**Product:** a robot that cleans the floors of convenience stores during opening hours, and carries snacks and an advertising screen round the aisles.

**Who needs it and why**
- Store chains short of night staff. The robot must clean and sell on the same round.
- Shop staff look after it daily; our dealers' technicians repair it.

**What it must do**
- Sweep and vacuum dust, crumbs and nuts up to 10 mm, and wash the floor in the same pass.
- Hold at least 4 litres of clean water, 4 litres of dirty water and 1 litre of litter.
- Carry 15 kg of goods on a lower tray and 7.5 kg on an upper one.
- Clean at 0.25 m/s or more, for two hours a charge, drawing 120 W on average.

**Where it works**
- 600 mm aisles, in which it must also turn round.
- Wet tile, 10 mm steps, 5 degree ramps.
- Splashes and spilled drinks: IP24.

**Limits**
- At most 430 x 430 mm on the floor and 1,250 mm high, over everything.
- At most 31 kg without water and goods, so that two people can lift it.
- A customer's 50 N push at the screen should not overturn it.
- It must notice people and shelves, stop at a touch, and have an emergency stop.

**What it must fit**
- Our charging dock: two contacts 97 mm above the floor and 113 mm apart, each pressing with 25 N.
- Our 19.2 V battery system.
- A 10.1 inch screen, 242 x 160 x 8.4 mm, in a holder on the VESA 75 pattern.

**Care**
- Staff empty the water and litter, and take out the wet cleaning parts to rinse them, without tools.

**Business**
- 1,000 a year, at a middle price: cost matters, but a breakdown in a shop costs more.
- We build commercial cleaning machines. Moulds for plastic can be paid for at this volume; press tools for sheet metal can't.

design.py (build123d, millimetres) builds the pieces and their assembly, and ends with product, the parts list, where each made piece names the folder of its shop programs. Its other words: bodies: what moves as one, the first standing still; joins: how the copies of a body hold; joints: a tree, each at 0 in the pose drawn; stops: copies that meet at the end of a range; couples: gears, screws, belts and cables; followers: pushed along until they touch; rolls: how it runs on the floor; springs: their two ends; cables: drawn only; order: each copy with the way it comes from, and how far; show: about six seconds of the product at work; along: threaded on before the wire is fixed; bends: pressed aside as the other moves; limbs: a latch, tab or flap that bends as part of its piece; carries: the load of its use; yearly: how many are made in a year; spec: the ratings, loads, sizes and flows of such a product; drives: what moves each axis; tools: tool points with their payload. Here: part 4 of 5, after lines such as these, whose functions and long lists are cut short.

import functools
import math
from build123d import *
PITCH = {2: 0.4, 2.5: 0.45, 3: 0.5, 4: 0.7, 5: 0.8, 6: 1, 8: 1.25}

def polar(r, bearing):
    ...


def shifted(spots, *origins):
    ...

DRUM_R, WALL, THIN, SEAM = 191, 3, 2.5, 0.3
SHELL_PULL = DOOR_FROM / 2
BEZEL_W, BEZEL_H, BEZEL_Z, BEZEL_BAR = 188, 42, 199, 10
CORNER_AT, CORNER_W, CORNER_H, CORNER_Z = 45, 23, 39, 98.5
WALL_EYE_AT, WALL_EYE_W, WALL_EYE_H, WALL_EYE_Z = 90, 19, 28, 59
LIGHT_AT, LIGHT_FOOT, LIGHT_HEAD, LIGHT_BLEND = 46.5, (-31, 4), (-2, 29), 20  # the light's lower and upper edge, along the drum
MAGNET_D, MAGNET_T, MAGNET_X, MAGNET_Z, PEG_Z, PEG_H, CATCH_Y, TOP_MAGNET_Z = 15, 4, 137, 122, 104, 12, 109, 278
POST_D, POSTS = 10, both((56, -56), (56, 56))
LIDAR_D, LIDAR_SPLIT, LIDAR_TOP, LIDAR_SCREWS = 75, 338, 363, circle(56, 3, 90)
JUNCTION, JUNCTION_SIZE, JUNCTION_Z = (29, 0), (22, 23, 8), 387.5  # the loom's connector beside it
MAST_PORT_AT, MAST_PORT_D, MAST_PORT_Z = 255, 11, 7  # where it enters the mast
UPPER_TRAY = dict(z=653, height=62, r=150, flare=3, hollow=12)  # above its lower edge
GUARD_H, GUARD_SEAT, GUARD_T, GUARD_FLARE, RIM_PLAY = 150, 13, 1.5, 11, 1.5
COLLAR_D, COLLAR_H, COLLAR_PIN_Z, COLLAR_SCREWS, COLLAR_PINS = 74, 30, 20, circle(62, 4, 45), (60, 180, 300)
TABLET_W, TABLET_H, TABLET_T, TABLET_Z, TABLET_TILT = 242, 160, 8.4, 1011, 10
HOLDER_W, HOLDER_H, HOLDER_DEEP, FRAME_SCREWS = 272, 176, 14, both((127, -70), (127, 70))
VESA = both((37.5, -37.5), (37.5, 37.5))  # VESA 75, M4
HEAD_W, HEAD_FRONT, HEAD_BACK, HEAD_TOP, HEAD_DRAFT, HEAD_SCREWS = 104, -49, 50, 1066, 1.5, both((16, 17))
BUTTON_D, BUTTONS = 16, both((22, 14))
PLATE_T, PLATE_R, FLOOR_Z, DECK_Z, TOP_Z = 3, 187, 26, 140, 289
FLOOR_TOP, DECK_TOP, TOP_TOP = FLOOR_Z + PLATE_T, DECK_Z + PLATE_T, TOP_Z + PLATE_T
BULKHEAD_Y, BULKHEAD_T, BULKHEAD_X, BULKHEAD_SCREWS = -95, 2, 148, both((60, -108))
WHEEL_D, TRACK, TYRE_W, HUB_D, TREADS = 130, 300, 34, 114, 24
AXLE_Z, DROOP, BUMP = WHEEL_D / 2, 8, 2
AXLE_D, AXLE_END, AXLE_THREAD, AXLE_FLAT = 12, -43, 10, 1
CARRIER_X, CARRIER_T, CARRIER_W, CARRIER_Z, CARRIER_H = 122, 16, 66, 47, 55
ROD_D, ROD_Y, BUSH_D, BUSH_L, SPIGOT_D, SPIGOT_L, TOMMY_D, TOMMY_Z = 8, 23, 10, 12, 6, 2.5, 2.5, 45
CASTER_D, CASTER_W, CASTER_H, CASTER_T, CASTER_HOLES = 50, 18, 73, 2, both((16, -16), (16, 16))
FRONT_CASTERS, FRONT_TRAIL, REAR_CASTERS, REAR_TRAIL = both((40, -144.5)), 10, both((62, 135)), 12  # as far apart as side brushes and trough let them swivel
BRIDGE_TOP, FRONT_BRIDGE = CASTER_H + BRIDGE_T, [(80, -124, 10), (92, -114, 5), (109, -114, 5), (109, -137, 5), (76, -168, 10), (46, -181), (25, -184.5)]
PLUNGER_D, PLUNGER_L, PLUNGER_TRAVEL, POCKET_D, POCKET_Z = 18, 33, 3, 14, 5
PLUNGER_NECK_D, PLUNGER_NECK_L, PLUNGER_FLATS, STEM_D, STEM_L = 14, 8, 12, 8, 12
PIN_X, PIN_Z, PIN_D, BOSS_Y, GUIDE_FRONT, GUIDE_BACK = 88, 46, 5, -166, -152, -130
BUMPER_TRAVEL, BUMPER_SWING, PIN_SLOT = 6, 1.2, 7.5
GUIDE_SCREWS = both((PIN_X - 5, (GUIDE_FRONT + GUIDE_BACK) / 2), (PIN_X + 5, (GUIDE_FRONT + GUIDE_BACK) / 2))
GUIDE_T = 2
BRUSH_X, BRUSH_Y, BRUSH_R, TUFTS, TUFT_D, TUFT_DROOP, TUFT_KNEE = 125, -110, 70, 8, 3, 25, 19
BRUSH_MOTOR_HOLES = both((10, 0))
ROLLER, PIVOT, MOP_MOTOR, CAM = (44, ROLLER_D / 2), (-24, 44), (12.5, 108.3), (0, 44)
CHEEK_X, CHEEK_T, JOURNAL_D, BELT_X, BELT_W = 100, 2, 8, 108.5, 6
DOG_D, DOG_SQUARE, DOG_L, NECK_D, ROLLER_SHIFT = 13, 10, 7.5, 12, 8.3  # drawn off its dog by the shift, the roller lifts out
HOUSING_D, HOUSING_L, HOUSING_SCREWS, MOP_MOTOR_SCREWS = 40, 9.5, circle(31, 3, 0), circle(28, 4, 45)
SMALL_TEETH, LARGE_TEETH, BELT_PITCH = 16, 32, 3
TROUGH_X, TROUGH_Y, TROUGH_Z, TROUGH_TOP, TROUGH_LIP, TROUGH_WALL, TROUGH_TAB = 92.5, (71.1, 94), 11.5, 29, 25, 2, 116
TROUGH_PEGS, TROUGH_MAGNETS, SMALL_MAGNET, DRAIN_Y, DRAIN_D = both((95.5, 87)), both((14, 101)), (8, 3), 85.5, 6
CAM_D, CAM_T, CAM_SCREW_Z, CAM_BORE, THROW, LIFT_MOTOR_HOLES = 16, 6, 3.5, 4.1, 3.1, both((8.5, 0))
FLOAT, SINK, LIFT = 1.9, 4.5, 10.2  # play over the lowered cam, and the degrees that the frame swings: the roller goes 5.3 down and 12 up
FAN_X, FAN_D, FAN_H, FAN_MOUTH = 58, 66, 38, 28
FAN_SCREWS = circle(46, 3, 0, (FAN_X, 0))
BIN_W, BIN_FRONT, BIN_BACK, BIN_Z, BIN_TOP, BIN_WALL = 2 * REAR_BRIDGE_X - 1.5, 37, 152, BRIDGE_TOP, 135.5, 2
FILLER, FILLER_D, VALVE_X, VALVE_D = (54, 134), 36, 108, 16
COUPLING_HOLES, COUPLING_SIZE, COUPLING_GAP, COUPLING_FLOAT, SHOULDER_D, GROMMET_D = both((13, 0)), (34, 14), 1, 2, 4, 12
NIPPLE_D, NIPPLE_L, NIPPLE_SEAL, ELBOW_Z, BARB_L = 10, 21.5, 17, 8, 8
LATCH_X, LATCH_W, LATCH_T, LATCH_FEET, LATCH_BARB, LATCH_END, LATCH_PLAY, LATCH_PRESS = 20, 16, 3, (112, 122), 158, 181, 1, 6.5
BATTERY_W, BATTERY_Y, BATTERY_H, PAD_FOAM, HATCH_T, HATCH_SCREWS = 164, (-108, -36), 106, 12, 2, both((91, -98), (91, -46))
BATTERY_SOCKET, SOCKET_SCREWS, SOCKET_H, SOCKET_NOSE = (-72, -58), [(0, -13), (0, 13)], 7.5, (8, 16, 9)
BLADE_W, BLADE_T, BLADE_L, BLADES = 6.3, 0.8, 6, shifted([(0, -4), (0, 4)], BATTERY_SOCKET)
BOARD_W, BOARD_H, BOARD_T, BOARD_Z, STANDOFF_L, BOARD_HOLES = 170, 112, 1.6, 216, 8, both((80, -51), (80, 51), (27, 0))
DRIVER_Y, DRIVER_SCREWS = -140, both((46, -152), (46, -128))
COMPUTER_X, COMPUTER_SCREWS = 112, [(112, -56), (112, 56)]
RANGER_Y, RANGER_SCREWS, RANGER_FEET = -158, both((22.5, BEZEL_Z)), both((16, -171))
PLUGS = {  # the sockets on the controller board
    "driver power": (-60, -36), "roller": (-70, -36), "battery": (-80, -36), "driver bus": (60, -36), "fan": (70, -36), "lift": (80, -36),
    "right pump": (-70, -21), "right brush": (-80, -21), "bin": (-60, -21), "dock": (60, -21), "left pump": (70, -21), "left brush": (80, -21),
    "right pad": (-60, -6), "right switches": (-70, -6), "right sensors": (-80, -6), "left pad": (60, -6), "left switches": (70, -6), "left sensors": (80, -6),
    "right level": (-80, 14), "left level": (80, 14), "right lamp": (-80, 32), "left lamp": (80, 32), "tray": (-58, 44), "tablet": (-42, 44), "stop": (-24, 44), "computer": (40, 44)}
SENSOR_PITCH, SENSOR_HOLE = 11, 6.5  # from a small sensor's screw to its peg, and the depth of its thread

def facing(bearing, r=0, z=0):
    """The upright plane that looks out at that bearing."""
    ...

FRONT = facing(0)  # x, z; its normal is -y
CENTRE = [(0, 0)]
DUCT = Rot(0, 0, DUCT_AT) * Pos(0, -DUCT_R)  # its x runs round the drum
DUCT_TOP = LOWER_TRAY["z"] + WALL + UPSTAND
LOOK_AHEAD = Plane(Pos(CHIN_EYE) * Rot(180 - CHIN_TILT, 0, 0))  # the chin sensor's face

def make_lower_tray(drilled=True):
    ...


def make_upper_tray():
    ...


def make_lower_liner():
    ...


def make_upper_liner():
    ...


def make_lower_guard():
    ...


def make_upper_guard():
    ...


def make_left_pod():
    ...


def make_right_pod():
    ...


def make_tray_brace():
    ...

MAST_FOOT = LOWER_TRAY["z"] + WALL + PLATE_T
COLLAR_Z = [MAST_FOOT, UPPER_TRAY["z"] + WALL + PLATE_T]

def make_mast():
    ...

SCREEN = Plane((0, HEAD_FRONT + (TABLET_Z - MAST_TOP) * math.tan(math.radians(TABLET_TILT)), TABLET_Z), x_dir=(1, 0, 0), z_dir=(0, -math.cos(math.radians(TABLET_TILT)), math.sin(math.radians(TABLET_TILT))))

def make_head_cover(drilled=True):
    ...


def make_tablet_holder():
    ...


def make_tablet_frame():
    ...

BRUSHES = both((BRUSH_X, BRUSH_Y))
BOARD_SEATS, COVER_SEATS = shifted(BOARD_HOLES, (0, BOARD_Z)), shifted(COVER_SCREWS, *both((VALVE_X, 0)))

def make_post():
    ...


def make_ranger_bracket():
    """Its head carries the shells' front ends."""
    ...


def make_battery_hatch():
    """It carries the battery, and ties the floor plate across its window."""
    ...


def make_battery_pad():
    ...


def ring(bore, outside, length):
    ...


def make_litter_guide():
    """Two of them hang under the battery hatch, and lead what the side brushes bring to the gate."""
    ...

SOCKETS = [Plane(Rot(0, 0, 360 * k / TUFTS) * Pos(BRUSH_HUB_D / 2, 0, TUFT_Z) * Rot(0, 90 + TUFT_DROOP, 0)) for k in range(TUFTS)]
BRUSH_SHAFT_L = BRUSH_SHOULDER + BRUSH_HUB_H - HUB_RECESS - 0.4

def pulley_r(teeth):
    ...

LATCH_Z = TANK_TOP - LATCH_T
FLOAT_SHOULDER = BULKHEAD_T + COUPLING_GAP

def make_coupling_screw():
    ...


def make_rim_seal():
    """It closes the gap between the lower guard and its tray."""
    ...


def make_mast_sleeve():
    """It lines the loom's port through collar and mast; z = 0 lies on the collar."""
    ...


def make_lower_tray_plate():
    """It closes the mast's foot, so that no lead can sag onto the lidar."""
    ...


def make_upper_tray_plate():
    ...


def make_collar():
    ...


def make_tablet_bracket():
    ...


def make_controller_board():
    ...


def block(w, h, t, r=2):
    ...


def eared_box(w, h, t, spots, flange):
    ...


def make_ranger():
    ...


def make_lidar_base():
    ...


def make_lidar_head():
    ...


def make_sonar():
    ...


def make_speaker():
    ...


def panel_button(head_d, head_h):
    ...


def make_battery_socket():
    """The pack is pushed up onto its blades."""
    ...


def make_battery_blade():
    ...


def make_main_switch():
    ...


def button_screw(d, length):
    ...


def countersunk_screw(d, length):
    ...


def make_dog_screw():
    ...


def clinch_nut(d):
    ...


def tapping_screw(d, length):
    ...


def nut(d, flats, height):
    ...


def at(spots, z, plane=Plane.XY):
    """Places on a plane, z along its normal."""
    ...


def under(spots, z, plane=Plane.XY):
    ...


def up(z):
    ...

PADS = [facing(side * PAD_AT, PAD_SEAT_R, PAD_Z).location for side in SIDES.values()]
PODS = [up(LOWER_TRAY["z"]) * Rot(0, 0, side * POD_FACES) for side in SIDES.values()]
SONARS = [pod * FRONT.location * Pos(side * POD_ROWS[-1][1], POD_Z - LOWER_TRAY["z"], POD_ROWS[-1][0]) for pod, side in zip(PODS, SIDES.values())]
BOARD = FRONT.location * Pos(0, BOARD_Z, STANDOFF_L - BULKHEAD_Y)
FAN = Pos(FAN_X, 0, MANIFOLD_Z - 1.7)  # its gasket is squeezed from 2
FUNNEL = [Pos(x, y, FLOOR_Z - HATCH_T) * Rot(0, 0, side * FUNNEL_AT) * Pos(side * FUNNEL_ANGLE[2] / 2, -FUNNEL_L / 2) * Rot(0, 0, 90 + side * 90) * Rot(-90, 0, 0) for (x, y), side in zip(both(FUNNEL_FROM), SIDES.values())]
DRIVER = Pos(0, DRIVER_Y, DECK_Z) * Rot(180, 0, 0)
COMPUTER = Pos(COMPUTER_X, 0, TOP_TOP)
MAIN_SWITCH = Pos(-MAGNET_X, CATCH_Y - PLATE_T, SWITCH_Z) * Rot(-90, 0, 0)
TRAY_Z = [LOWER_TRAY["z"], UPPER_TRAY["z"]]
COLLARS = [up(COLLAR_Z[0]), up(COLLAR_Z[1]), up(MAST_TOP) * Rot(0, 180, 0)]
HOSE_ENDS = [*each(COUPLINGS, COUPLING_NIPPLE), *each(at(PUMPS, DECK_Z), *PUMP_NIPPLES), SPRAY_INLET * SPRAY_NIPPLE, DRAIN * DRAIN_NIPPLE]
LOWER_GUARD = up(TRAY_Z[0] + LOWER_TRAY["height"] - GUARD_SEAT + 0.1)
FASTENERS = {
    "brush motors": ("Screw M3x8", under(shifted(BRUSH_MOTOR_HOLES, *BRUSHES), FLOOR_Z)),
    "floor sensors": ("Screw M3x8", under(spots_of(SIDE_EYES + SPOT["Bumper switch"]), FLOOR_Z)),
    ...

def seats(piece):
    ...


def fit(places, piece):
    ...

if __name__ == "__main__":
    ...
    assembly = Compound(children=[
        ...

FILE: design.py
        Pos(*BATTERY_SOCKET, DECK_Z) * make_battery_socket(),  # Battery socket-1
        *fit(at(BLADES, DECK_Z - SOCKET_H - SOCKET_NOSE[2]), make_battery_blade()),  # Battery blade
        Pos(0, sum(BATTERY_Y) / 2, DECK_Z - PAD_FOAM) * make_battery_pad(),  # Battery pad-1
        up(FLOOR_Z) * Rot(0, 180, 0) * make_battery_hatch(),  # Battery hatch-1
        *fit(FUNNEL, make_litter_guide()),  # Litter guide
        MAIN_SWITCH * make_main_switch(),  # Main switch-1
        MAIN_SWITCH * up(PLATE_T) * nut(12, 18, 6),  # Switch nut-1
        BOARD * make_controller_board(),  # Controller board-1
        *fit(at(BOARD_SEATS, -BULKHEAD_Y, FRONT), ring(3, 4.2, STANDOFF_L)),  # Standoff
        DRIVER * eared_box(80, 44, 20, shifted(DRIVER_SCREWS, (0, -DRIVER_Y)), (104, 44)),  # Wheel driver-1
        COMPUTER * eared_box(62, 100, 15, shifted(COMPUTER_SCREWS, (-COMPUTER_X, 0)), (30, 124)),  # Computer-1
        make_ranger_bracket(),  # Ranger bracket-1
        *fit(at(BULKHEAD_SCREWS, DECK_TOP + BULKHEAD_T) + under(BULKHEAD_SCREWS, TOP_Z - BULKHEAD_T) + under(VESA, -PLATE_T, SCREEN), clinch_nut(4)),  # Clinch nut M4
        *fit(at(GUIDE_SCREWS, FLOOR_TOP + GUIDE_T), clinch_nut(3)),  # Clinch nut M3
        FRONT.location * Pos(0, BEZEL_Z, -RANGER_Y) * make_ranger(),  # Ranger-1
        make_lidar_base(),  # Lidar base-1
        make_lidar_head(),  # Lidar head-1
        *fit(at(POSTS, TOP_TOP), make_post()),  # Post
        up(TRAY_Z[0]) * make_lower_tray(),  # Lower tray-1
        up(TRAY_Z[1]) * make_upper_tray(),  # Upper tray-1
        up(TRAY_Z[0] + WALL) * make_lower_tray_plate(),  # Lower tray plate-1
        up(TRAY_Z[1] + WALL) * make_upper_tray_plate(),  # Upper tray plate-1
        up(COLLAR_Z[0]) * make_lower_liner(),  # Lower liner-1
        up(COLLAR_Z[1]) * make_upper_liner(),  # Upper liner-1
        LOWER_GUARD * make_lower_guard(),  # Lower guard-1
        LOWER_GUARD * make_rim_seal(),  # Rim seal-1
        up(TRAY_Z[1] + UPPER_TRAY["height"] - GUARD_SEAT + 0.1) * make_upper_guard(),  # Upper guard-1
        PODS[0] * make_left_pod(),  # Left pod-1
        PODS[1] * make_right_pod(),  # Right pod-1
        *fit(SONARS, make_sonar()),  # Sonar
        LOOK_AHEAD.location * up(-6) * block(22, 14, 6),  # Chin sensor-1
        DUCT * Pos(*JUNCTION, DUCT_TOP) * block(*JUNCTION_SIZE, 1),  # Stand connector-1
        up(TRAY_Z[0]) * make_speaker(),  # Speaker-1
        up(TRAY_Z[1]) * make_tray_brace(),  # Tray brace-1
        up(MAST_FOOT) * make_mast(),  # Mast-1
        facing(MAST_PORT_AT, COLLAR_D / 2, MAST_FOOT + MAST_PORT_Z).location * make_mast_sleeve(),  # Mast sleeve-1
        *fit(COLLARS, make_collar()),  # Collar
        make_tablet_bracket(),  # Tablet bracket-1
        make_head_cover(),  # Head cover-1
        SCREEN.location * make_tablet_holder(),  # Tablet holder-1
        SCREEN.location * up(HOLDER_DEEP - TABLET_T) * block(TABLET_W, TABLET_H, TABLET_T, 8),  # Tablet-1
        SCREEN.location * up(HOLDER_DEEP) * make_tablet_frame(),  # Tablet frame-1
        Pos(*BUTTONS[0], HEAD_TOP) * panel_button(15, 7),  # Pause button-1
        Pos(*BUTTONS[1], HEAD_TOP) * panel_button(32, 22),  # Stop button-1
        *fit(under(BUTTONS, HEAD_TOP - WALL), nut(BUTTON_D, 24, 8)),  # Button nut
        *fit(seats("Screw M3x6"), button_screw(3, 6)),  # Screw M3x6
        *fit(seats("Screw M3x8"), button_screw(3, 8)),  # Screw M3x8
        *fit(seats("Screw M3x10"), button_screw(3, 10)),  # Screw M3x10
        *fit(seats("Screw M3x16"), button_screw(3, 16)),  # Screw M3x16
        *fit(seats("Screw M4x6"), button_screw(4, 6)),  # Screw M4x6
        *fit(seats("Screw M4x8"), button_screw(4, 8)),  # Screw M4x8
        *fit(seats("Screw M4x10"), button_screw(4, 10)),  # Screw M4x10
        *fit(seats("Screw M4x12"), button_screw(4, 12)),  # Screw M4x12
        *fit(seats("Screw M5x10"), button_screw(5, 10)),  # Screw M5x10
        *fit(seats("Countersunk screw M3x8"), countersunk_screw(3, 8)),  # Countersunk screw M3x8
        *fit(seats("Countersunk screw M3x6"), countersunk_screw(3, 6)),  # Countersunk screw M3x6
        *fit(seats("Countersunk screw M4x8"), countersunk_screw(4, 8)),  # Countersunk screw M4x8
        *fit(seats("Dog screw"), make_dog_screw()),  # Dog screw
        *fit(seats("Coupling screw"), make_coupling_screw()),  # Coupling screw
        *fit(seats("Tapping screw 2.2"), tapping_screw(2.2, 6.5)),  # Tapping screw 2.2
        *fit(seats("Tapping screw 2.9"), tapping_screw(2.9, 9.5)),  # Tapping screw 2.9
    ])


# The product

def made(material, finish, *names, **more):
    return {name: {"folder": name.lower().replace(" ", "_"), "material": material, "finish": finish, **more} for name in names}


def unit(name, grams, finish="black plastic", **more):
    return {"bought": name, "grams": grams, "finish": finish, **more}


def threads(spots, d, z0, z1, male=False, pitch=None):
    return [{"male": male, "d": d, "pitch": pitch or PITCH[d], "from": [x, y, z0], "to": [x, y, z1]} for x, y in spots]


def copies(piece, *numbers):
    return [f"{piece}-{k}" for k in numbers]


def screws(*sets):
    """The copies in these sets of FASTENERS."""
    count, names = {}, {}
    for key, (piece, places) in FASTENERS.items():
        first = count.get(piece, 0)
        count[piece] = first + len(places)
        names[key] = copies(piece, *range(first + 1, count[piece] + 1))
    return [name for key in sets for name in names[key]]


def put(names, way=None, travel=40, **more):
    return {"put": [names] if isinstance(names, str) else names, **({"from": list(way), "travel": travel} if way else {}), **more}


def axis_of(place):
    return tuple(round(v, 4) + 0.0 for v in Plane(place).z_dir)


def drive_in(*sets, travel=20):
    """One step for the screws that come from each side."""
    ways = {}
    for key in sets:
        for name, place in zip(screws(key), FASTENERS[key][1]):
            ways.setdefault(axis_of(place), []).append(name)
    return [put(names, way, travel) for way, names in ways.items()]


def group(name, steps, way, travel):
    return [{"group": name, "steps": steps}, put("@" + name, way, travel)]


def back_of(way):
    return tuple(-v for v in way)


ABOVE, BELOW, AHEAD, BEHIND, LEFT, RIGHT = (0, 0, 1), (0, 0, -1), (0, -1, 0), (0, 1, 0), (1, 0, 0), (-1, 0, 0)
NUMBERED = [(1, "left", 1), (2, "right", -1)]
ZINC, WHITE, DARK, SMOKED, RED = "zinc steel", "#f1eeec plastic", "#262626 plastic", "#17181a plastic", "#c0281e plastic"
HUB_MOTOR = "frameless brushless outrunner motor 102 x 20, 24 slots, 28 poles, 19.2 V 35 W, with absolute ring encoder of 4096 counts"
BRUSH_MOTOR = "brushed gear motor 27 mm, 40:1, 19.2 V 4 W, 150 rpm"
ROLLER_MOTOR = "brushed planetary gear motor 36 mm, 5:1, 19.2 V 30 W, 600 rpm"
LIFT_MOTOR = "brushed gear motor 25 mm, 500:1, 19.2 V 2 W, 13 rpm, with two limit switches"
SUCTION_FAN = "brushless suction motor with fan 66 mm, 19.2 V 60 W, 27000 rpm, 4 kPa, with driver"
CASTER = "plate caster 50 mm, ball-race swivel, PU wheel, 40 kg"
STEM_CASTER = "stem caster 50 mm, M8 x 12, ball-race swivel, PU wheel, 40 kg"
BLADE_CONNECTOR = "floating blade connector, 2 poles, 30 A"
LIDAR = "360 degree single-line lidar with its brushless motor, 5 V 2 W"
SENSOR_THREAD = threads(CENTRE, 3, 0, SENSOR_HOLE)

PIECES = {
    **made("mild steel S235", ZINC, "Floor plate", "Deck", "Top plate", "Divider", "Bulkhead"),
    **made("structural steel S355", ZINC, "Front caster bridge"),  # it takes the blow at a step
    **made("mild steel S235", ZINC, "Rear caster bridge", "Door bracket", "Ranger bracket", "Battery hatch",
           "Drive foot", "Bumper guide", "Lift bracket", "Pivot bracket", "Lower tray plate", "Upper tray plate", "Tablet bracket"),
    **made("stainless steel 304", "stainless steel", "Lift cheek", "Drive cheek"),
    **made("stainless steel 430", "stainless steel", "Scraper"),  # magnetic, for the trough
    **made("free-cutting steel 11SMnPb30", ZINC, "Lower upright", "Bridge post", "Deck post", "Upper upright", "Axle spacer"),
    **made("free-cutting steel 11SMnPb30", "blackened steel", "Post"),
    **made("stainless steel 303", "stainless steel", "Guide rod", "Drive stub", "Caster plunger"),
    **made("alloy steel 42CrMo4", "blackened steel", "Axle", threads=threads(CENTRE, AXLE_D, AXLE_END, AXLE_END + AXLE_THREAD, True, 1.25)),
    **made("spring steel", "blackened steel", "Wheel spring", "Caster spring"),
    **made("stainless steel 304", "stainless steel", "Bumper spring"),
    **made("aluminium 6061-T6", "aluminium", "Carrier", "Collar", "Bearing housing", "Idle stub", "Roller cap", "Caster column", "Tie rod"),
    **made("aluminium 6063-T6", "aluminium", "Spray bar", "Roller tube"),
    **made("aluminium 6063-T6", "#55504e anodised aluminium", "Mast"),
    **made("aluminium A380", "aluminium", "Hub shell", "Hub cover"),
    **made("brass C260", "nickel", "Charging pad"),
    **made("PC-ABS V0", WHITE, "Left shell", "Right shell", "Front panel", "Rear door", "Floor pan"),
    **made("PC-ABS V0", DARK, "Cap"),

    **made("ABS", WHITE, "Lower tray", "Upper tray", "Lower liner", "Upper liner", "Left pod", "Right pod", "Head cover", "Tablet holder", "Tablet frame", "Bumper lip"),
    **made("ABS", "#353031 plastic", "Bumper", "Air manifold", "Brush hub"),
    **made("ABS", "#8d8784 plastic", "Tray brace", "Bin lid", "Trough", "Drive plug", "Roller hood", "Splash cover"),
    **made("ABS", "#5f8bd0 plastic", "Bezel"),
    **made("ABS", "clear", "Dust bin"),
    **made("PC", "#6dff9c plastic", "Left light guide", "Right light guide"),
    **made("acrylic", SMOKED, "Main window", "Dock window", "Corner window", "Side window"),
    **made("PETG", "clear", "Lower guard", "Upper guard"),
    **made("HDPE", "#bcd9ee plastic", "Clean tank"),
    **made("HDPE", "#a9adb0 plastic", "Waste tank"),
    **made("HDPE", "#3d6fb5 plastic", "Tank latch"),
    **made("PVC", "#8d8784 plastic", "Riser"),
    **made("acetal (POM)", DARK, "Lift cam"),
    **made("rubber NBR", "#6b6b6b plastic", "Tyre", "Rear lip", "Front lip", "Side lip", "Litter guide", "Fan gasket"),
    **made("foam", "black rubber", "Roof gasket", "Port gasket", "Filter gasket", "Battery pad", "Coupling pad"),
    **made("felt", "felt", "Felt seal"),
    **made("FR4", "green plastic", "Controller board", "Lamp board"),
    "Wheel stator": unit(HUB_MOTOR, 720, "copper"),
    "Wheel rotor": unit(HUB_MOTOR, 260, "steel"),
    "Encoder ring": unit(HUB_MOTOR, 12, "steel"),
    "Encoder head": unit(HUB_MOTOR, 1, "green plastic"),
    **{f"Wheel bearing {part}": {"bought": "BEARING 6001"} for part in ("inner", "outer")},
    **{f"Roller bearing {part}": {"bought": "BEARING 608", "material": "stainless steel 420"} for part in ("inner", "outer")},
    **{f"Spindle bearing {part}": unit("double-row ball bearing 3800-2RS, 10 x 19 x 8", grams, "stainless steel", material="stainless steel 420") for part, grams in (("inner", 3), ("outer", 6))},
    "Guide bush": unit("wrapped PTFE-lined bush 8 x 10 x 12", 2.5, "bronze", material="phosphor bronze"),
    "Stop washer": unit("rubber buffer ring 8 x 15 x 13", 1.9, "black rubber", material="rubber NR"),
    "Buffer": unit("polyurethane buffer 16 x 38, 90 Shore A, 250 N/mm, M4", 10, "black rubber", material="TPU", threads=threads(CENTRE, 4, 0, -6)),
    "Caster plate": unit(CASTER, 65, ZINC),
    "Caster fork": unit(CASTER, 55, ZINC),
    "Caster wheel": unit(CASTER, 35, "#6b6b6b plastic"),
    "Caster stem": unit(STEM_CASTER, 22, ZINC, threads=threads(CENTRE, STEM_D, BRIDGE_TOP - PLUNGER_NECK_L, BRIDGE_TOP - PLUNGER_NECK_L + STEM_L, True)),
    "Front caster fork": unit(STEM_CASTER, 55, ZINC),
    "Front caster wheel": unit(STEM_CASTER, 35, "#6b6b6b plastic"),
    "Column bush": unit("wrapped PTFE-lined bush 18 x 20 x 25", 11, "bronze", material="phosphor bronze"),
    "Brush motor": unit(BRUSH_MOTOR, 105, "steel", threads=threads(BRUSH_MOTOR_HOLES, 3, 0, -7)),
    "Brush motor shaft": unit(BRUSH_MOTOR, 10, "steel", threads=threads(CENTRE, 3, BRUSH_SHAFT_L, BRUSH_SHAFT_L - 9)),
    "Tuft": unit("tuft of nylon bristles 0.25 x 60", 0.5, "#3a3634 plastic", material="PA6", flexible=True),
    "Brush washer": unit("large washer ISO 7093 3", 0.4, "stainless steel", material="stainless steel 304"),
    "Mop motor": unit(ROLLER_MOTOR, 290, "steel", threads=threads(MOP_MOTOR_SCREWS, 3, 0, -7)),
    "Mop motor shaft": unit(ROLLER_MOTOR, 5, "steel"),
    "Lift motor": unit(LIFT_MOTOR, 95, "steel", threads=threads(LIFT_MOTOR_HOLES, 3, 0, -7)),
    "Lift motor shaft": unit(LIFT_MOTOR, 1.6, "steel"),
    "Mop sleeve": unit("microfibre roller cover 55 x 45 x 180", 32, "#7fb2d9 paint", material="felt"),
    **{name: unit(f"timing pulley HTD 3M, {teeth} teeth", grams, "aluminium", material="aluminium 6061-T6", threads=[{"male": False, "d": 3, "pitch": 0.5, "from": [pulley_r(teeth), 0, 0], "to": [bore / 2, 0, 0]}])
       for name, teeth, bore, grams in (("Roller pulley", LARGE_TEETH, JOURNAL_D, 15), ("Motor pulley", SMALL_TEETH, 6, 4))},
    "Belt": unit("toothed belt HTD 246-3M-6", 4, "black rubber", material="rubber CR"),
    "Pivot screw": unit("shoulder screw 6 x 3 M5", 4, "stainless steel", material="stainless steel 304", threads=threads(CENTRE, 5, -3, -13, True)),
    "Dog screw": unit("dog-point set screw ISO 4028 M6x12", 1.8, "stainless steel", material="stainless steel 304", threads=threads(CENTRE, 6, 0, -9, True)),
    "Bumper pin": unit("shoulder screw 5 x 36 M4", 7, "stainless steel", material="stainless steel 304", threads=threads(CENTRE, 4, BOSS_Y - GUIDE_BACK, BOSS_Y - GUIDE_BACK - 6, True)),
    "Spray barb": unit("hose barb M5 for 4 mm hose", 2, "stainless steel", material="stainless steel 304", threads=threads(CENTRE, 5, 0, -2.8, True)),
    "Drain elbow": unit("elbow hose barb M6 with dip tube, bore 4", 8, "stainless steel", material="stainless steel 304", threads=threads(CENTRE, DRAIN_D, 0, -5.3, True)),
    "Strainer": unit("push-on suction strainer 12 x 11, mesh 0.8", 0.4, WHITE, material="PP"),
    "Fan": unit(SUCTION_FAN, 130, threads=threads(shifted(FAN_SCREWS, (-FAN_X, 0)), 3, 0, -6.5)),
    "Impeller": unit(SUCTION_FAN, 20, "aluminium"),
    "Filter": unit("pleated filter cassette 61 x 53 x 14 with mesh and sponge", 12, WHITE, material="felt"),
    "Filler plug": unit("filler plug 36 with vent", 10, "#3d6fb5 plastic", material="rubber EPDM"),
    "Tank lid": unit("push-in inspection lid 100", 55, "#3d6fb5 plastic", material="rubber EPDM"),
    "Tank outlet": unit("spin-weld tank fitting, bore 10, with strainer and a poppet that the spigot opens", 2, WHITE, material="HDPE"),
    "Tank inlet": unit("spin-weld tank fitting, bore 10, with an inward duckbill", 2, WHITE, material="HDPE"),
    "Coupling": unit("panel elbow coupling 10 with barb for 4 mm hose", 10, WHITE, material="acetal (POM)", threads=threads(COUPLING_HOLES, 3, 0, 7)),
    "Coupling seal": {"bought": "ORING 7.5x1.5", "material": "rubber EPDM"},
    "Coupling screw": unit("flat-head shoulder screw 4 x 3 M3, head 12", 2, "stainless steel", material="stainless steel 304", threads=threads(CENTRE, 3, -FLOAT_SHOULDER, -FLOAT_SHOULDER - 6, True)),
    "Hose end": unit("silicone hose 4 x 6", 0.2, "clear", material="silicone"),
    "Hose clamp": unit("one-ear hose clamp 7, band 3.5", 0.5, "stainless steel", material="stainless steel 304"),
    "Post grommet": unit("push-in rubber grommet 9.6 x 13 for 2.5 mm sheet", 0.5, "black rubber", material="rubber EPDM"),
    "Lidar grommet": unit("push-in rubber grommet 74.4 x 79 for 2.5 mm sheet", 4.5, "black rubber", material="rubber EPDM"),
    "Cap washer": unit("nylon sealing washer 3 x 7 x 1", 0.04, material="PA6"),
    "Rim seal": unit("self-adhesive closed-cell foam tape 6 x 2", 2, WHITE, material="foam"),
    "Grommet": unit("push-in rubber grommet 6 x 12 for 3 mm sheet", 0.8, "black rubber", material="rubber EPDM"),
    "Mast sleeve": unit("push-in rubber cable sleeve 9 x 11 x 16", 0.7, "black rubber", material="rubber EPDM"),
    "Loom grommet": unit("push-in oblong rubber grommet 33 x 29 for 3 mm sheet, collar 6 high", 4, "black rubber", material="rubber EPDM"),
    "Pump": unit("peristaltic pump 19.2 V 4 W, 100 ml/min", 95),
    "Battery": unit("lithium iron phosphate battery 19.2 V 15 Ah with protection board, thermistor and keyed blade contacts", 2600, "#2d5fa8 plastic"),
    "Battery socket": unit(BLADE_CONNECTOR, 8, threads=threads(SOCKET_SCREWS, 3, 0, -SENSOR_HOLE)),
    "Battery blade": unit(BLADE_CONNECTOR, 0.25, "brass", material="brass C260"),
    "Stand connector": unit("sealed (IP67) keyed in-line connector, 20 ways, 3 A, mated pair", 5, WHITE),
    "Main switch": unit("double-pole toggle main switch and thermal circuit breaker 32 V 16 A, common trip", 30, threads=threads(CENTRE, 12, 0, 10, True, 1)),
    "Wheel driver": unit("two-axis brushless servo driver 24 V 2 x 10 A with CAN, 12 V logic supply, enable input and short-circuit brake", 130, "aluminium"),
    "Computer": unit("navigation computer 12 V 8 W with gyro, Wi-Fi antenna and heat sink", 140, "aluminium"),
    "Ranger": unit("depth camera 5 V 2 W", 72, threads=threads([(x, 0) for x, _ in RANGER_SCREWS], 3, 0, 7)),
    "Lidar base": unit(LIDAR, 110, SMOKED, threads=threads(LIDAR_SCREWS, 3, TOP_TOP, TOP_TOP + 7)),
    "Lidar head": unit(LIDAR, 70, SMOKED),
    "Ring terminal": unit("crimp ring terminal DIN 46234 3-2.5", 0.8, "copper"),
    "Dock receiver": unit("infrared docking receiver 5 V", 8),
    "Infrared sensor": unit("infrared distance sensor 5 V, output 0 to 3 V", 5),
    "Drop sensor": unit("infrared drop sensor 5 V", 4, threads=SENSOR_THREAD),
    "Rear drop sensor": unit("infrared drop sensor 5 V, range 100", 4, threads=SENSOR_THREAD),
    "Bumper switch": unit("optical bumper switch 5 V", 5, threads=SENSOR_THREAD),
    "Wheel switch": unit("optical wheel-drop switch 5 V", 3, threads=SENSOR_THREAD),
    "Level sensor": unit("capacitive level and tank presence sensor 5 V", 3, threads=SENSOR_THREAD),
    "Bin sensor": unit("optical bin presence sensor 5 V", 4, threads=SENSOR_THREAD),
    "Sonar": unit("ultrasonic sensor 5 V in a rubber sleeve", 6, SMOKED),
    "Chin sensor": unit("time-of-flight floor sensor 5 V", 6),
    "Speaker": unit("boxed USB speaker 5 V 3 W with gasket", 28),
    "Tablet": unit("10.1 inch touch tablet 1920 x 1200, 12 V 10 W", 490, "#101418 plastic"),
    "Pause button": unit("latching push button 16 mm", 14, "#3d6fb5 plastic", threads=threads(CENTRE, BUTTON_D, 0, -14, True, 1)),
    "Stop button": unit("emergency stop switch 16 mm, two normally closed contacts", 22, RED, threads=threads(CENTRE, BUTTON_D, 0, -14, True, 1)),
    **{name: {"bought": size} for name, size in {
        "Magnet": "MAGNET 15x4", "Trough magnet": "MAGNET 8x3", "Drain nut": "ISO4035 M6", "Stud M5x22": "ROD M5x22", "Pad stud": "STUD M3x12", "Nut M3": "ISO4032 M3", "Clinch nut M3": "CLINCH M3", "Clinch nut M4": "CLINCH M4", "Lock nut M5": "ISO7040 M5", "Insert M4": "INSERT M4x6", "Standoff": "STANDOFF M3x8",
        "Set screw M6x10": "ISO4026 M6x10", "Set screw M3x4": "ISO4026 M3x4", "Set screw M3x3": "ISO4026 M3x3", "Axle nut": "ISO4035 M12x1.25", "Switch nut": "ISO4035 M12x1", "Button nut": "ISO4035 M16x1",
        "Countersunk screw M3x8": "ISO10642 M3x8", "Countersunk screw M3x6": "ISO10642 M3x6", "Countersunk screw M4x8": "ISO10642 M4x8", "Tapping screw 2.2": "TAPPING 2.2x6.5", "Tapping screw 2.9": "TAPPING 2.9x9.5"}.items()},
    **{f"Screw {size}": {"bought": f"ISO7380 {size}"} for size in ("M3x6", "M3x8", "M3x10", "M3x16", "M4x6", "M4x8", "M4x10", "M4x12", "M5x10")},
}


def tufts(k):
    return copies("Tuft", *range(TUFTS * (k - 1) + 1, TUFTS * k + 1))


def pair(piece, k):
    return copies(piece, 2 * k - 1, 2 * k)


def one_each(k, *pieces):
    return [f"{piece}-{k}" for piece in pieces]


BODIES = {
    "chassis": ["Floor plate-1"],
    "bumper": ["Bumper-1", "Bumper lip-1", *pair("Insert M4", 1), *pair("Bumper pin", 1)],
    "mop frame": [*one_each(1, "Lift cheek", "Drive cheek", "Roller hood", "Spray bar", "Scraper", "Spray barb", "Drain elbow", "Drain nut", "Strainer", "Mop motor", "Belt", "Bearing housing", "Spindle bearing outer",
                            "Roller bearing outer", "Roller cap", "Tie rod"), *copies("Hose end", 7, 8), *copies("Hose clamp", 7, 8),
                  *screws("drive housing", "lift cheek", "drive cheek", "spray bar", "mop motor")],
    "trough": ["Trough-1", *pair("Trough magnet", 1)],
    "roller": one_each(1, "Roller tube", "Mop sleeve", "Idle stub", "Drive plug", "Drive stub", "Roller pulley", "Set screw M3x4", "Roller bearing inner", "Spindle bearing inner"),
    "mop shaft": ["Mop motor shaft-1", "Motor pulley-1", "Set screw M3x3-1"],
    "cam": ["Lift motor shaft-1", "Lift cam-1", "Set screw M3x4-2"],
    "impeller": ["Impeller-1"],
    "scanner": ["Lidar head-1"],
    "door": ["Rear door-1", *copies("Magnet", 1, 2, 3)],
    "bin": one_each(1, "Dust bin", "Bin lid", "Filter", "Filter gasket"),
    "clean tank": ["Clean tank-1", "Filler plug-2", "Tank outlet-1", "Tank latch-2"],
    "waste tank": one_each(1, "Waste tank", "Filler plug", "Tank lid", "Tank inlet", "Tank latch"),
}
CAP_GROMMETS = ["Lidar grommet-1", *copies("Post grommet", 1, 2, 3, 4)]
HOSE_FITTINGS = [*pair("Coupling", 1), *copies("Pump", 1, 1, 2, 2), "Spray barb-1", "Drain elbow-1"]
JOINS = [["Rear lip-1", "Floor pan-1", "glue"], ["Front lip-1", "Floor pan-1", "glue"], ["Riser-1", "Floor pan-1", "glue"], ["Bezel-1", "Front panel-1", "glue"], ["Main window-1", "Bezel-1", "glue"], ["Dock window-1", "Front panel-1", "glue"],
         ["Dock receiver-1", "Dock window-1", "glue"], ["Port gasket-1", "Air manifold-1", "glue"], ["Roof gasket-1", "Deck-1", "glue"], ["Battery pad-1", "Deck-1", "glue"],
         ["Idle stub-1", "Roller tube-1", "glue"], ["Drive plug-1", "Roller tube-1", "glue"], ["Mop sleeve-1", "Roller tube-1", "glue"], ["Filter gasket-1", "Dust bin-1", "glue"], ["Bumper lip-1", "Bumper-1", "glue"],
         ["Tank lid-1", "Waste tank-1", "press"], ["Strainer-1", "Drain elbow-1", "press"], ["Roller bearing outer-1", "Roller cap-1", "press"], ["Stand connector-1", "Lower tray-1", "glue"],
         ["Roller bearing inner-1", "Idle stub-1", "press"], ["Spindle bearing inner-1", "Drive stub-1", "press"], ["Chin sensor-1", "Lower tray-1", "glue"], ["Speaker-1", "Lower tray-1", "glue"],
         ["Mast sleeve-1", "Collar-1", "press"], ["Lower guard-1", "Lower liner-1", "glue"], ["Upper guard-1", "Upper liner-1", "glue"], ["Bin lid-1", "Dust bin-1", "rests"],
         ["Roller hood-1", "Roller cap-1", "snap"], ["Roller hood-1", "Bearing housing-1", "snap"], ["Rim seal-1", "Lower guard-1", "glue"], *[[eye, "Cap-1", "snap"] for eye in CAP_GROMMETS],
         *[join for k, fitting in enumerate(HOSE_FITTINGS, 1) for join in ([f"Hose end-{k}", fitting, "press"], [f"Hose clamp-{k}", f"Hose end-{k}", "crimp"])],
         *[[magnet, "Rear door-1", "glue"] for magnet in copies("Magnet", 1, 2, 3)], *[[standoff, "Bulkhead-1", "press"] for standoff in copies("Standoff", *range(1, len(BOARD_HOLES) + 1))],
         *[[clinch, "Bulkhead-1", "press"] for clinch in copies("Clinch nut M4", 1, 2, 3, 4)], *[[clinch, "Tablet bracket-1", "press"] for clinch in copies("Clinch nut M4", 5, 6, 7, 8)]]
# The spray bar's end screws go in with thread sealant


def hinge(name, on, moves, point, axis, **more):
    return {"name": name, "type": "hinge", "on": on, "moves": moves, "at": list(point), "axis": list(axis), **more}


def slide(name, moves, point, axis, limits, **more):
    return {"name": name, "type": "slide", "on": "chassis", "moves": moves, "at": list(point), "axis": list(axis), "range": limits, **more}


def drive(joint, fixed, moving, rated, peak, rpm):
    return {"joint": joint, "by": [fixed, moving], "rated": rated, "peak": peak, "speed": 6 * rpm}


JOINTS = [
    slide("bumper", "bumper", (0, GUIDE_FRONT, PIN_Z), BEHIND, {"slide": [0, BUMPER_TRAVEL], "turn": [-BUMPER_SWING, BUMPER_SWING]}, type="turn-slide", about=list(ABOVE), after={"bumper.slide": BUMPER_TRAVEL / 2}),
    hinge("roller lift", "chassis", "mop frame", (0, *PIVOT), LEFT, range=[-SINK, LIFT]),  # below 0 only where the floor dips
    hinge("lift cam", "chassis", "cam", (CHEEK_X, *CAM), LEFT, range=[0, 180]),
    hinge("mop motor", "mop frame", "mop shaft", (-BELT_X, *MOP_MOTOR), LEFT),
    hinge("mop roller", "mop frame", "roller", (0, *ROLLER), LEFT),
    slide("trough", "trough", (0, DRAIN_Y, TROUGH_TOP), BELOW, [0, 18], on="mop frame", loose=True, after={"lift cam": 180}),
    hinge("fan", "chassis", "impeller", FAN.position, ABOVE),
    hinge("lidar", "chassis", "scanner", (0, 0, LIDAR_SPLIT), ABOVE),
    slide("door", "door", (0, DRUM_R, PEG_Z), BEHIND, [0, 420], loose=True),
    slide("bin", "bin", (0, BIN_BACK, BIN_Z), BEHIND, [0, 170], comes_out=True, after={"door": 420}),
    *[slide(f"{name} tank", f"{name} tank", (side * VALVE_X, 0, DECK_TOP), BEHIND, [0, 300], comes_out=True, after={"door": 420, f"{name} latch": LATCH_PRESS}) for name, side in (("clean", -1), ("waste", 1))],
]
DRIVES = [drive("mop motor", "Mop motor-1", "Mop motor shaft-1", 0.35, 1, 600), drive("lift cam", "Lift motor-1", "Lift motor shaft-1", 0.4, 0.8, 13),
          drive("fan", "Fan-1", "Impeller-1", 0.017, 0.035, 27000), drive("lidar", "Lidar base-1", "Lidar head-1", 0.005, 0.015, 600)]
STOPS = [{"joint": "bumper.slide", "at": 0, "between": ["Bumper pin-1", "Bumper guide-1"]}, {"joint": "bumper.slide", "at": BUMPER_TRAVEL, "between": ["Bumper-1", "Floor plate-1"]}]
SPRINGS = []
TANKS = [("Waste tank-1", "Tank inlet-1"), ("Clean tank-1", "Tank outlet-1")]
LATCH_ROOT = LATCH_FEET[1] + 2
LIMBS = [{"name": f"{name} latch", "of": f"Tank latch-{k}", "box": [[-LATCH_W, LATCH_ROOT, LATCH_Z - 1], [LATCH_W, LATCH_END + 1, TOP_TOP + 1]], "at": [0, LATCH_ROOT, LATCH_Z + LATCH_T / 2], "axis": list(RIGHT), "range": [0, LATCH_PRESS]}
         for k, name in enumerate(("waste", "clean"), 1)]

for k, hand, side in NUMBERED:
    shell, (tank_name, fitting), pod = f"{hand.title()} shell-1", TANKS[k - 1], f"{hand.title()} pod-1"
    bushes = copies("Guide bush", *range(4 * k - 3, 4 * k + 1))
    BODIES[f"{hand} carrier"] = [*one_each(k, "Carrier", "Axle", "Axle spacer", "Axle nut", "Set screw M6x10", "Wheel stator", "Encoder head"), *bushes, *pair("Wheel bearing inner", k)]
    BODIES[f"{hand} wheel"] = [*one_each(k, "Hub shell", "Hub cover", "Wheel rotor", "Encoder ring", "Tyre"), *pair("Wheel bearing outer", k), *screws(f"{hand} hub")]
    BODIES[f"{hand} brush"] = [*one_each(k, "Brush motor shaft", "Brush hub", "Brush washer"), *tufts(k), *screws(f"{hand} brush")]
    JOINS += [*[[bush, f"Carrier-{k}", "press"] for bush in bushes], *[[tuft, f"Brush hub-{k}", "glue"] for tuft in tufts(k)],
              *[[a, b, "press"] for a, b in zip(pair("Wheel bearing outer", k), one_each(k, "Hub cover", "Hub shell"))],
              *[[ring, rod, "press"] for ring, rod in zip(pair("Stop washer", k), pair("Guide rod", k))],
              [f"Wheel stator-{k}", f"Axle-{k}", "press"], [f"Wheel rotor-{k}", f"Hub shell-{k}", "glue"], [f"Tyre-{k}", f"Hub shell-{k}", "glue"], [f"Encoder ring-{k}", f"Hub shell-{k}", "glue"],
              [f"Side lip-{k}", "Floor pan-1", "glue"], [f"Trough magnet-{k}", "Trough-1", "glue"], [f"Litter guide-{k}", "Battery hatch-1", "glue"], [f"Tank latch-{k}", tank_name, "weld"],
              [f"Column bush-{k}", f"Caster column-{k}", "press"],
              *[[clinch, f"Bumper guide-{k}", "press"] for clinch in copies("Clinch nut M3", k, k + 2)], [f"Insert M4-{k}", "Bumper-1", "press"], [f"Pad stud-{k}", f"Charging pad-{k}", "press"], *[[eye, "Deck-1", "snap"] for eye in one_each(k, "Grommet", "Loom grommet")], [f"Filler plug-{k}", tank_name, "press"], [fitting, tank_name, "weld"],
              [f"{hand.title()} light guide-1", shell, "glue"], [f"Corner window-{k}", shell, "glue"], [f"Side window-{k}", shell, "glue"], [f"Infrared sensor-{k}", f"Corner window-{k}", "glue"],
              [f"Infrared sensor-{k + 2}", f"Side window-{k}", "glue"], [pod, "Lower tray-1", "glue"], [f"Sonar-{k}", pod, "glue"]]
    JOINTS += [slide(f"{hand} suspension", f"{hand} carrier", (side * CARRIER_X, 0, AXLE_Z), ABOVE, [-DROOP, BUMP], holds_by="load"),
               hinge(f"{hand} wheel", f"{hand} carrier", f"{hand} wheel", (side * TRACK / 2, 0, AXLE_Z), LEFT),
               hinge(f"{hand} brush", "chassis", f"{hand} brush", (*BRUSHES[k - 1], FLOOR_Z), ABOVE)]
    DRIVES += [drive(f"{hand} wheel", f"Wheel stator-{k}", f"Wheel rotor-{k}", 2.5, 7, 44), drive(f"{hand} brush", f"Brush motor-{k}", f"Brush motor shaft-{k}", 0.15, 0.4, 150)]
    STOPS += [{"joint": f"{hand} suspension", "at": -DROOP, "between": [f"Carrier-{k}", f"Stop washer-{2 * k}"]}, {"joint": f"{hand} suspension", "at": BUMP, "between": [f"Carrier-{k}", f"Buffer-{k}"]}]
    SPRINGS += [{"copy": spring, "from": [f"{hand} carrier", [side * CARRIER_X, y, CARRIER_Z + CARRIER_H]], "to": ["chassis", [side * CARRIER_X, y, DECK_Z]]} for spring, y in zip(pair("Wheel spring", k), (-ROD_Y, ROD_Y))]
    SPRINGS += [{"copy": f"Bumper spring-{k}", "from": ["bumper", [side * PIN_X, BOSS_Y, PIN_Z]], "to": ["chassis", [side * PIN_X, GUIDE_FRONT, PIN_Z]]}]

for (k, hand, _), spot in zip(NUMBERED, FRONT_CASTERS):
    plunger = f"{hand} plunger"
    BODIES[plunger] = one_each(k, "Caster plunger", "Caster stem")
    JOINTS += [slide(plunger, plunger, (*spot, BRIDGE_TOP), ABOVE, [0, PLUNGER_TRAVEL])]
    STOPS += [{"joint": plunger, "at": z, "between": [f"Caster plunger-{k}", stop]} for z, stop in ((0, "Front caster bridge-1"), (PLUNGER_TRAVEL, f"Caster column-{k}"))]
    SPRINGS += [{"copy": f"Caster spring-{k}", "from": [plunger, [*spot, BRIDGE_TOP + POCKET_Z]], "to": ["chassis", [*spot, BRIDGE_TOP + PLUNGER_L + PLUNGER_TRAVEL]]}]

ROLLING = [[f"{hand} wheel", f"Tyre-{k}"] for k, hand, _ in NUMBERED]
for end, piece, spots, trail in (("front", "Front caster", FRONT_CASTERS, FRONT_TRAIL), ("rear", "Caster", REAR_CASTERS, REAR_TRAIL)):
    for (k, hand, _), (x, y) in zip(NUMBERED, spots):
        fork, wheel = f"{end} {hand} fork", f"{end} {hand} caster"
        BODIES |= {fork: [f"{piece} fork-{k}"], wheel: [f"{piece} wheel-{k}"]}
        JOINTS += [hinge(f"{end} {hand} swivel", f"{hand} plunger" if end == "front" else "chassis", fork, (x, y, CASTER_H - 9), ABOVE), hinge(wheel, fork, wheel, (x, y + trail, CASTER_D / 2), LEFT)]
        ROLLING += [[wheel, f"{piece} wheel-{k}"]]


def wheel_module(k, hand, side):
    out, inward = (side, 0, 0), (-side, 0, 0)
    inner, outer = [one_each(n, "Wheel bearing inner", "Wheel bearing outer") for n in (2 * k - 1, 2 * k)]
    wheel = group(f"{hand} drive", [
        put(f"Hub shell-{k}"), put(f"Tyre-{k}", out), put(outer, inward), put(f"Encoder ring-{k}", inward), put(f"Wheel rotor-{k}", inward),
        *group(f"{hand} armature", [put(f"Axle-{k}"), put(one_each(k, "Wheel stator", "Encoder head"), out)], inward, 50),
        *group(f"{hand} cover", [put(f"Hub cover-{k}"), put(inner, out)], inward, 50), *drive_in(f"{hand} hub"), put(f"Axle spacer-{k}", inward),
        *group(f"{hand} guide", [put(f"Carrier-{k}"), put(copies("Guide bush", 4 * k - 3, 4 * k - 1), BELOW, 20), put(copies("Guide bush", 4 * k - 2, 4 * k), ABOVE, 20)], inward, 40),
        put(f"Axle nut-{k}", inward, 15), put(f"Set screw M6x10-{k}", BELOW, 20)], ABOVE, 150)
    return group(f"{hand} module", [put(f"Drive foot-{k}"), put([*pair("Guide rod", k), f"Wheel switch-{k}"], ABOVE), *drive_in(f"{hand} rods", f"{hand} switch"), put(pair("Stop washer", k), ABOVE, 130),
                                    *wheel, put(pair("Wheel spring", k), ABOVE, 50)], BELOW, 150)


def hoses(*numbers):
    """Each hose is pushed on with its clamp, which is then pinched shut."""
    ways = {k: axis_of(HOSE_ENDS[k - 1]) for k in numbers}
    return [step for k, way in ways.items() for step in group(f"hose {k}", [put(f"Hose end-{k}"), put(f"Hose clamp-{k}", back_of(way), 5)], way, BARB_L + 1)]


ROLLER_UNIT = [
    put("Bearing housing-1"), put(one_each(1, "Spindle bearing inner", "Spindle bearing outer"), RIGHT, 15), put("Drive stub-1", LEFT, 30), put("Drive cheek-1", RIGHT, 20), *drive_in("drive housing"),
    put(["Mop motor-1", "Mop motor shaft-1"], LEFT), *drive_in("mop motor"), put("Spray bar-1", LEFT),
    *group("scraper", [put("Scraper-1"), put("Drain elbow-1", ABOVE, 20), put("Drain nut-1", BELOW, 20), *hoses(8)], LEFT, 20), put("Tie rod-1", LEFT), *drive_in("drive cheek"),
    put("Lift cheek-1", LEFT, 15), *drive_in("lift cheek", "spray bar"), put("Spray barb-1", AHEAD, 15), *hoses(7),
    put(["Roller pulley-1", "Motor pulley-1"], RIGHT, 15), put(["Set screw M3x4-1", "Set screw M3x3-1"], BEHIND, 20),
    put("Belt-1", in_place="wound"),  # slipped over the pulleys with the motor slid in, then tensioned in its slots
    put("Pivot bracket-1", AHEAD), put("Pivot screw-2", RIGHT, 15), put("Lock nut M5-2", LEFT, 15),
    *group("lifter", [put("Lift bracket-1"), put(["Lift motor-1", "Lift motor shaft-1"], RIGHT), *drive_in("lift motor"), put("Lift cam-1", LEFT, 10), put("Set screw M3x4-2", BEHIND, 15)], BELOW, 40),
    put("Pivot screw-1", LEFT, 15), put("Lock nut M5-1", RIGHT, 15)]

# What staff take out to wash goes in after the brushes, without tools and with the robot standing: roller and hood through the door and the bin's bay.
WET_PARTS = [
    {"group": "roller", "steps": [put("Roller tube-1"), put("Idle stub-1", LEFT), put("Drive plug-1", RIGHT), put("Mop sleeve-1", LEFT, 220),
                                  *group("roller end", [put("Roller cap-1"), put(one_each(1, "Roller bearing inner", "Roller bearing outer"), RIGHT, 15)], LEFT, 15)]},
    put("@roller", path=[[ROLLER_SHIFT, 0, 0], [0, -0.8, 12.5], [0, 8.8, 15], [0, 8, 19], [-15.5, 0, 0], [0, 1.5, 16], [0, 14.5, 17], [0, 160, 0]]),
    put("Roller hood-1", path=[[0, 0, 28], [0, 12, 0], [0, 0, 20], [0, 7, 2], [0, 0, 8], [0, 160, 0]]), put("Strainer-1", BELOW, 20),
    *group("trough", [put("Trough-1"), put(pair("Trough magnet", 1), ABOVE, 10)], BELOW, 30)]


def caster(k):
    return put(one_each(k, "Caster plate", "Caster fork", "Caster wheel"), BELOW)


def column(k):
    return group(f"column {k}", [put(f"Caster column-{k}"), put(f"Column bush-{k}", BELOW)], ABOVE, 50)


FRONT_CASTER_UNIT = [
    put("Front caster bridge-1"), put(pair("Caster plunger", 1) + pair("Drop sensor", 1), ABOVE), put(pair("Caster spring", 1), ABOVE), *column(1), *column(2), *drive_in("columns", "front sensors"),
    *[put(one_each(k, "Caster stem", "Front caster fork", "Front caster wheel"), BELOW) for k in (1, 2)]]

DECK_UNIT = [
    put("Deck-1"), put(pair("Grommet", 1) + pair("Loom grommet", 1), ABOVE, 15), put(pair("Buffer", 1), BELOW), *drive_in("buffers"), put(["Battery socket-1", *pair("Battery blade", 1)], BELOW), put(["Battery pad-1", "Bin sensor-1"], BELOW), *drive_in("bin sensor", "battery socket"),
    put(pair("Upper upright", 2), ABOVE), *drive_in("rear upper uprights"), *group("rear casters", [put("Rear caster bridge-1"), caster(1), caster(2), put(pair("Rear drop sensor", 1), BELOW), *drive_in("rear casters", "rear sensors")], BELOW, 40), *drive_in("rear bridge"),
    put(pair("Door bracket", 1), BELOW), *drive_in("door brackets"), put("Main switch-1", AHEAD, 20), put("Switch nut-1", BEHIND, 20), put("Roof gasket-1", BELOW),
    *group("suction", [put("Air manifold-1"), put("Port gasket-1", BEHIND), put("Fan gasket-1", BELOW), put(["Fan-1", "Impeller-1"], BELOW), *drive_in("fan")], BELOW, 40), *drive_in("manifold"),
    *group("electrics", [put("Bulkhead-1"), put(pair("Clinch nut M4", 1), ABOVE, 15), put(pair("Clinch nut M4", 2), BELOW, 15),
                         put(copies("Standoff", *range(1, len(BOARD_HOLES) + 1)), BEHIND, 15), put(pair("Level sensor", 1), AHEAD, 25),
                         *[step for k in (1, 2) for step in group(f"coupling {k}", [put(f"Coupling-{k}"), put(f"Coupling pad-{k}", BEHIND), *hoses(k)], AHEAD, 30)], *drive_in("couplings", "level sensors"),
                         put(pair("Coupling seal", 1), BEHIND, 15), put(pair("Splash cover", 1), AHEAD), *drive_in("splash covers"), put("Controller board-1", AHEAD), *drive_in("board")], ABOVE, 40), *drive_in("bulkhead foot"),
    *[step for k in (1, 2) for step in group(f"pump {k}", [put(f"Pump-{k}"), *hoses(2 * k + 1, 2 * k + 2)], BELOW, 40)], put("Wheel driver-1", BELOW), *drive_in("pumps", "driver"),
    *group("ranger", [put("Ranger bracket-1"), put("Ranger-1", AHEAD), *drive_in("ranger")], ABOVE, 40), *drive_in("ranger bracket")]


def side_shell(k, hand, side):
    inward = lambda bearing: (*polar(-1, side * bearing), 0)
    return group(f"{hand} side", [
        put(f"{hand.title()} shell-1"), put(f"Corner window-{k}", inward(CORNER_AT)), put(f"Infrared sensor-{k}", inward(CORNER_AT)), put(f"Side window-{k}", inward(WALL_EYE_AT)),
        put(f"Infrared sensor-{k + 2}", inward(WALL_EYE_AT)), put(f"{hand.title()} light guide-1", inward(LIGHT_AT)), put(f"Lamp board-{k}", inward(LIGHT_AT)), *drive_in(f"{hand} lamp")], back_of(inward(SHELL_PULL)), 80)


def bumper_guide(k):
    return group(f"guide {k}", [put(f"Bumper guide-{k}"), put(copies("Clinch nut M3", k, k + 2), ABOVE, 25)], BEHIND, 40)


def charging_pad(k):
    out = axis_of(PADS[k - 1])
    return [*group(f"pad {k}", [put(f"Charging pad-{k}"), put(f"Pad stud-{k}", out, 15)], out, 20), *[put(one, back_of(out), 15) for one in (f"Nut M3-{k}", f"Ring terminal-{k}", f"Nut M3-{k + 2}")]]


def brush(k, hand):
    return [*group(f"{hand} sweeper", [put(f"Brush hub-{k}"), *[put(tuft, axis_of(plane.location), 15) for tuft, plane in zip(tufts(k), SOCKETS)]], BELOW, 20), put(f"Brush washer-{k}", BELOW, 10), *drive_in(f"{hand} brush")]


def pod_step(k, hand):
    out = axis_of(SONARS[k - 1])
    return group(f"{hand} pod", [put(f"{hand.title()} pod-1"), put(f"Sonar-{k}", back_of(out), 20)], out, 20)


TOWARD_SCREEN = axis_of(SCREEN.location)
ORDER = [
    put("Floor plate-1"), *[put(one_each(k, "Brush motor", "Brush motor shaft"), ABOVE) for k in (1, 2)], *drive_in("brush motors"),
    put(pair("Drop sensor", 2) + pair("Bumper switch", 1), ABOVE), *drive_in("floor sensors"),
    *group("roller unit", ROLLER_UNIT, ABOVE, 150), *drive_in("pivot brackets"),
    put(pair("Lower upright", 1) + pair("Bridge post", 1), ABOVE), *drive_in("upright feet"), put(pair("Stud M5x22", 2), ABOVE, 20),
    *group("bumper", [put("Bumper-1"), put("Bumper lip-1", BELOW, 10), put(pair("Insert M4", 1), BEHIND, 15), put(pair("Bumper spring", 1), BEHIND), *bumper_guide(1), *bumper_guide(2), put(pair("Bumper pin", 1), BEHIND, 50)], AHEAD, 90),
    *drive_in("bumper guides"), *group("front casters", FRONT_CASTER_UNIT, ABOVE, 100), put(pair("Deck post", 1), ABOVE, 20), put(pair("Stud M5x22", 1), ABOVE, 20),
    *group("deck", DECK_UNIT, ABOVE, 160), *drive_in("rear lower uprights"), put(pair("Upper upright", 1), ABOVE, 20), put("Divider-1", ABOVE, 20),
    *group("top", [put("Top plate-1"), put(["Lidar base-1", "Lidar head-1"], ABOVE), put(copies("Post", 1, 2, 3, 4), ABOVE), *drive_in("lidar", "post feet"), put("Computer-1", ABOVE), *drive_in("computer")], ABOVE, 30),
    *drive_in("upright heads", "bulkhead head"),
    *group("front", [put("Front panel-1"), put("Dock window-1", BEHIND), put("Dock receiver-1", BEHIND), *group("visor", [put("Bezel-1"), put("Main window-1", BEHIND)], AHEAD, 20), *charging_pad(1), *charging_pad(2)], AHEAD, 60),
    *drive_in("front panel", travel=170), *drive_in("front panel foot"), *[step for row in NUMBERED for step in side_shell(*row)], *drive_in("shells"), put(pair("Felt seal", 1), BELOW, 25),
    *group("pan", [put("Floor pan-1"), put("Riser-1", ABOVE, 20), put("Rear lip-1", BEHIND, 10), put("Front lip-1", AHEAD, 10), put("Side lip-1", LEFT, 10), put("Side lip-2", RIGHT, 10)], BELOW, 130), *drive_in("pan"),
    *[step for row in NUMBERED for step in wheel_module(*row)], *drive_in("modules"),
    *group("battery", [put("Battery hatch-1"), put(pair("Litter guide", 1), BELOW), put("Battery-1", ABOVE)], BELOW, 140), *drive_in("hatch"), *brush(1, "left"), *brush(2, "right"), *WET_PARTS,
    *group("cap", [put("Cap-1"), put(CAP_GROMMETS, ABOVE, 10)], ABOVE, 120), put(copies("Cap washer", 1, 2, 3, 4), ABOVE), *drive_in("cap"),
    *group("lower stand", [put("Lower tray plate-1"), put("Collar-1", ABOVE), *drive_in("lower collar"), put("Mast-1", ABOVE), *drive_in("lower pins"), put("Mast sleeve-1", (*polar(1, MAST_PORT_AT), 0), 20),
                           *group("lower tray", [put("Lower tray-1"), put(["Chin sensor-1", "Stand connector-1"], ABOVE), put("Speaker-1", RIGHT, 20), *pod_step(1, "left"), *pod_step(2, "right")], BELOW, 80), *drive_in("lower tray")], ABOVE, 30),
    *drive_in("post heads"), put("Lower liner-1", ABOVE, 600), *drive_in("lower liner"), *group("guard", [put("Lower guard-1"), put("Rim seal-1", BELOW, 15)], ABOVE, 540),
    *group("upper stand", [put("Upper tray plate-1"), put("Collar-2", ABOVE), *drive_in("upper collar"), put("Upper tray-1", BELOW, 70), *drive_in("upper tray"), put("Tray brace-1", BELOW), *drive_in("brace")], ABOVE, 340),
    *drive_in("upper pins"), put("Upper liner-1", ABOVE, 310), *drive_in("upper liner"), put("Upper guard-1", ABOVE, 270),
    *group("head", [put("Tablet bracket-1"), put(copies("Clinch nut M4", 5, 6, 7, 8), back_of(TOWARD_SCREEN), 10), put("Collar-3", BELOW), *drive_in("head collar")], ABOVE, 40), *drive_in("head pins"),
    put("Tablet holder-1", TOWARD_SCREEN), *drive_in("holder"), put("Tablet-1", TOWARD_SCREEN), put("Tablet frame-1", TOWARD_SCREEN), *drive_in("tablet frame"),
    *group("buttons", [put("Head cover-1"), put(["Pause button-1", "Stop button-1"], ABOVE), put(pair("Button nut", 1), BELOW, 35)], BEHIND, 110), *drive_in("head cover"),
    *group("bin", [put("Dust bin-1"), put("Filter gasket-1", path=[[0, 8, 0], [0, 0, 70]]), put("Filter-1", ABOVE, 60), put("Bin lid-1", ABOVE, 10)], BEHIND, 170),
    *group("waste tank", [put("Waste tank-1"), put(["Tank latch-1", "Filler plug-1", "Tank lid-1"], ABOVE, 15), put("Tank inlet-1", AHEAD, 20)], BEHIND, 300),
    *group("clean tank", [put("Clean tank-1"), put(["Tank latch-2", "Filler plug-2"], ABOVE, 15), put("Tank outlet-1", AHEAD, 20)], BEHIND, 300),
    *group("door", [put("Rear door-1"), put(copies("Magnet", 1, 2, 3), AHEAD, 10)], BEHIND, 100),
]


def cable(d, *way, finish="black rubber"):
    """A cable along these corners, bent at a little over three diameters; a body's name holds for the corners after it."""
    bodies, corners, body = [], [], "chassis"
    for item in way:
        if isinstance(item, str):
            body = item
        else:
            bodies.append(body)
            corners.append(Vector(item))
    runs = [(b - a).normalized() for a, b in zip(corners, corners[1:])]
    through = [(bodies[0], corners[0], runs[0])]
    for body, corner, a, b in zip(bodies[1:], corners[1:], runs, runs[1:]):
        reach = 3.1 * d * math.tan(math.radians(a.get_angle(b)) / 2)
        through += [(body, corner - a * reach, a), (body, corner + b * reach, b)]
    through.append((bodies[-1], corners[-1], runs[-1]))
    return {"d": d, "finish": finish, "through": [[body, list(point), list(run)] for body, point, run in through]}


def lead(point, way, length):
    """A straight piece that ends on a terminal, which looks that way."""
    return Vector(point) + Vector(way) * length, Vector(point)

def plug(name, length=17):
    return lead((BOARD * Pos(*PLUGS[name], BOARD_T + 8)).position, AHEAD, length)[::-1]


def plug_down(name, z):
    """From a socket down through the deck's window; higher sockets take lanes further ahead."""
    socket, corner = plug(name, 38 + PLUGS[name][1] * 8 / 15)
    return socket, corner, Vector(corner.X, corner.Y, z)


def plug_up(name, z=301):
    socket, corner = plug(name, 22)
    return socket, corner, Vector(corner.X, corner.Y, z)


def port(place, point, way, length):
    """The same for a terminal that is given in a piece's own coordinates."""
    return [(place * Pos(p)).position for p in lead(point, way, length)]
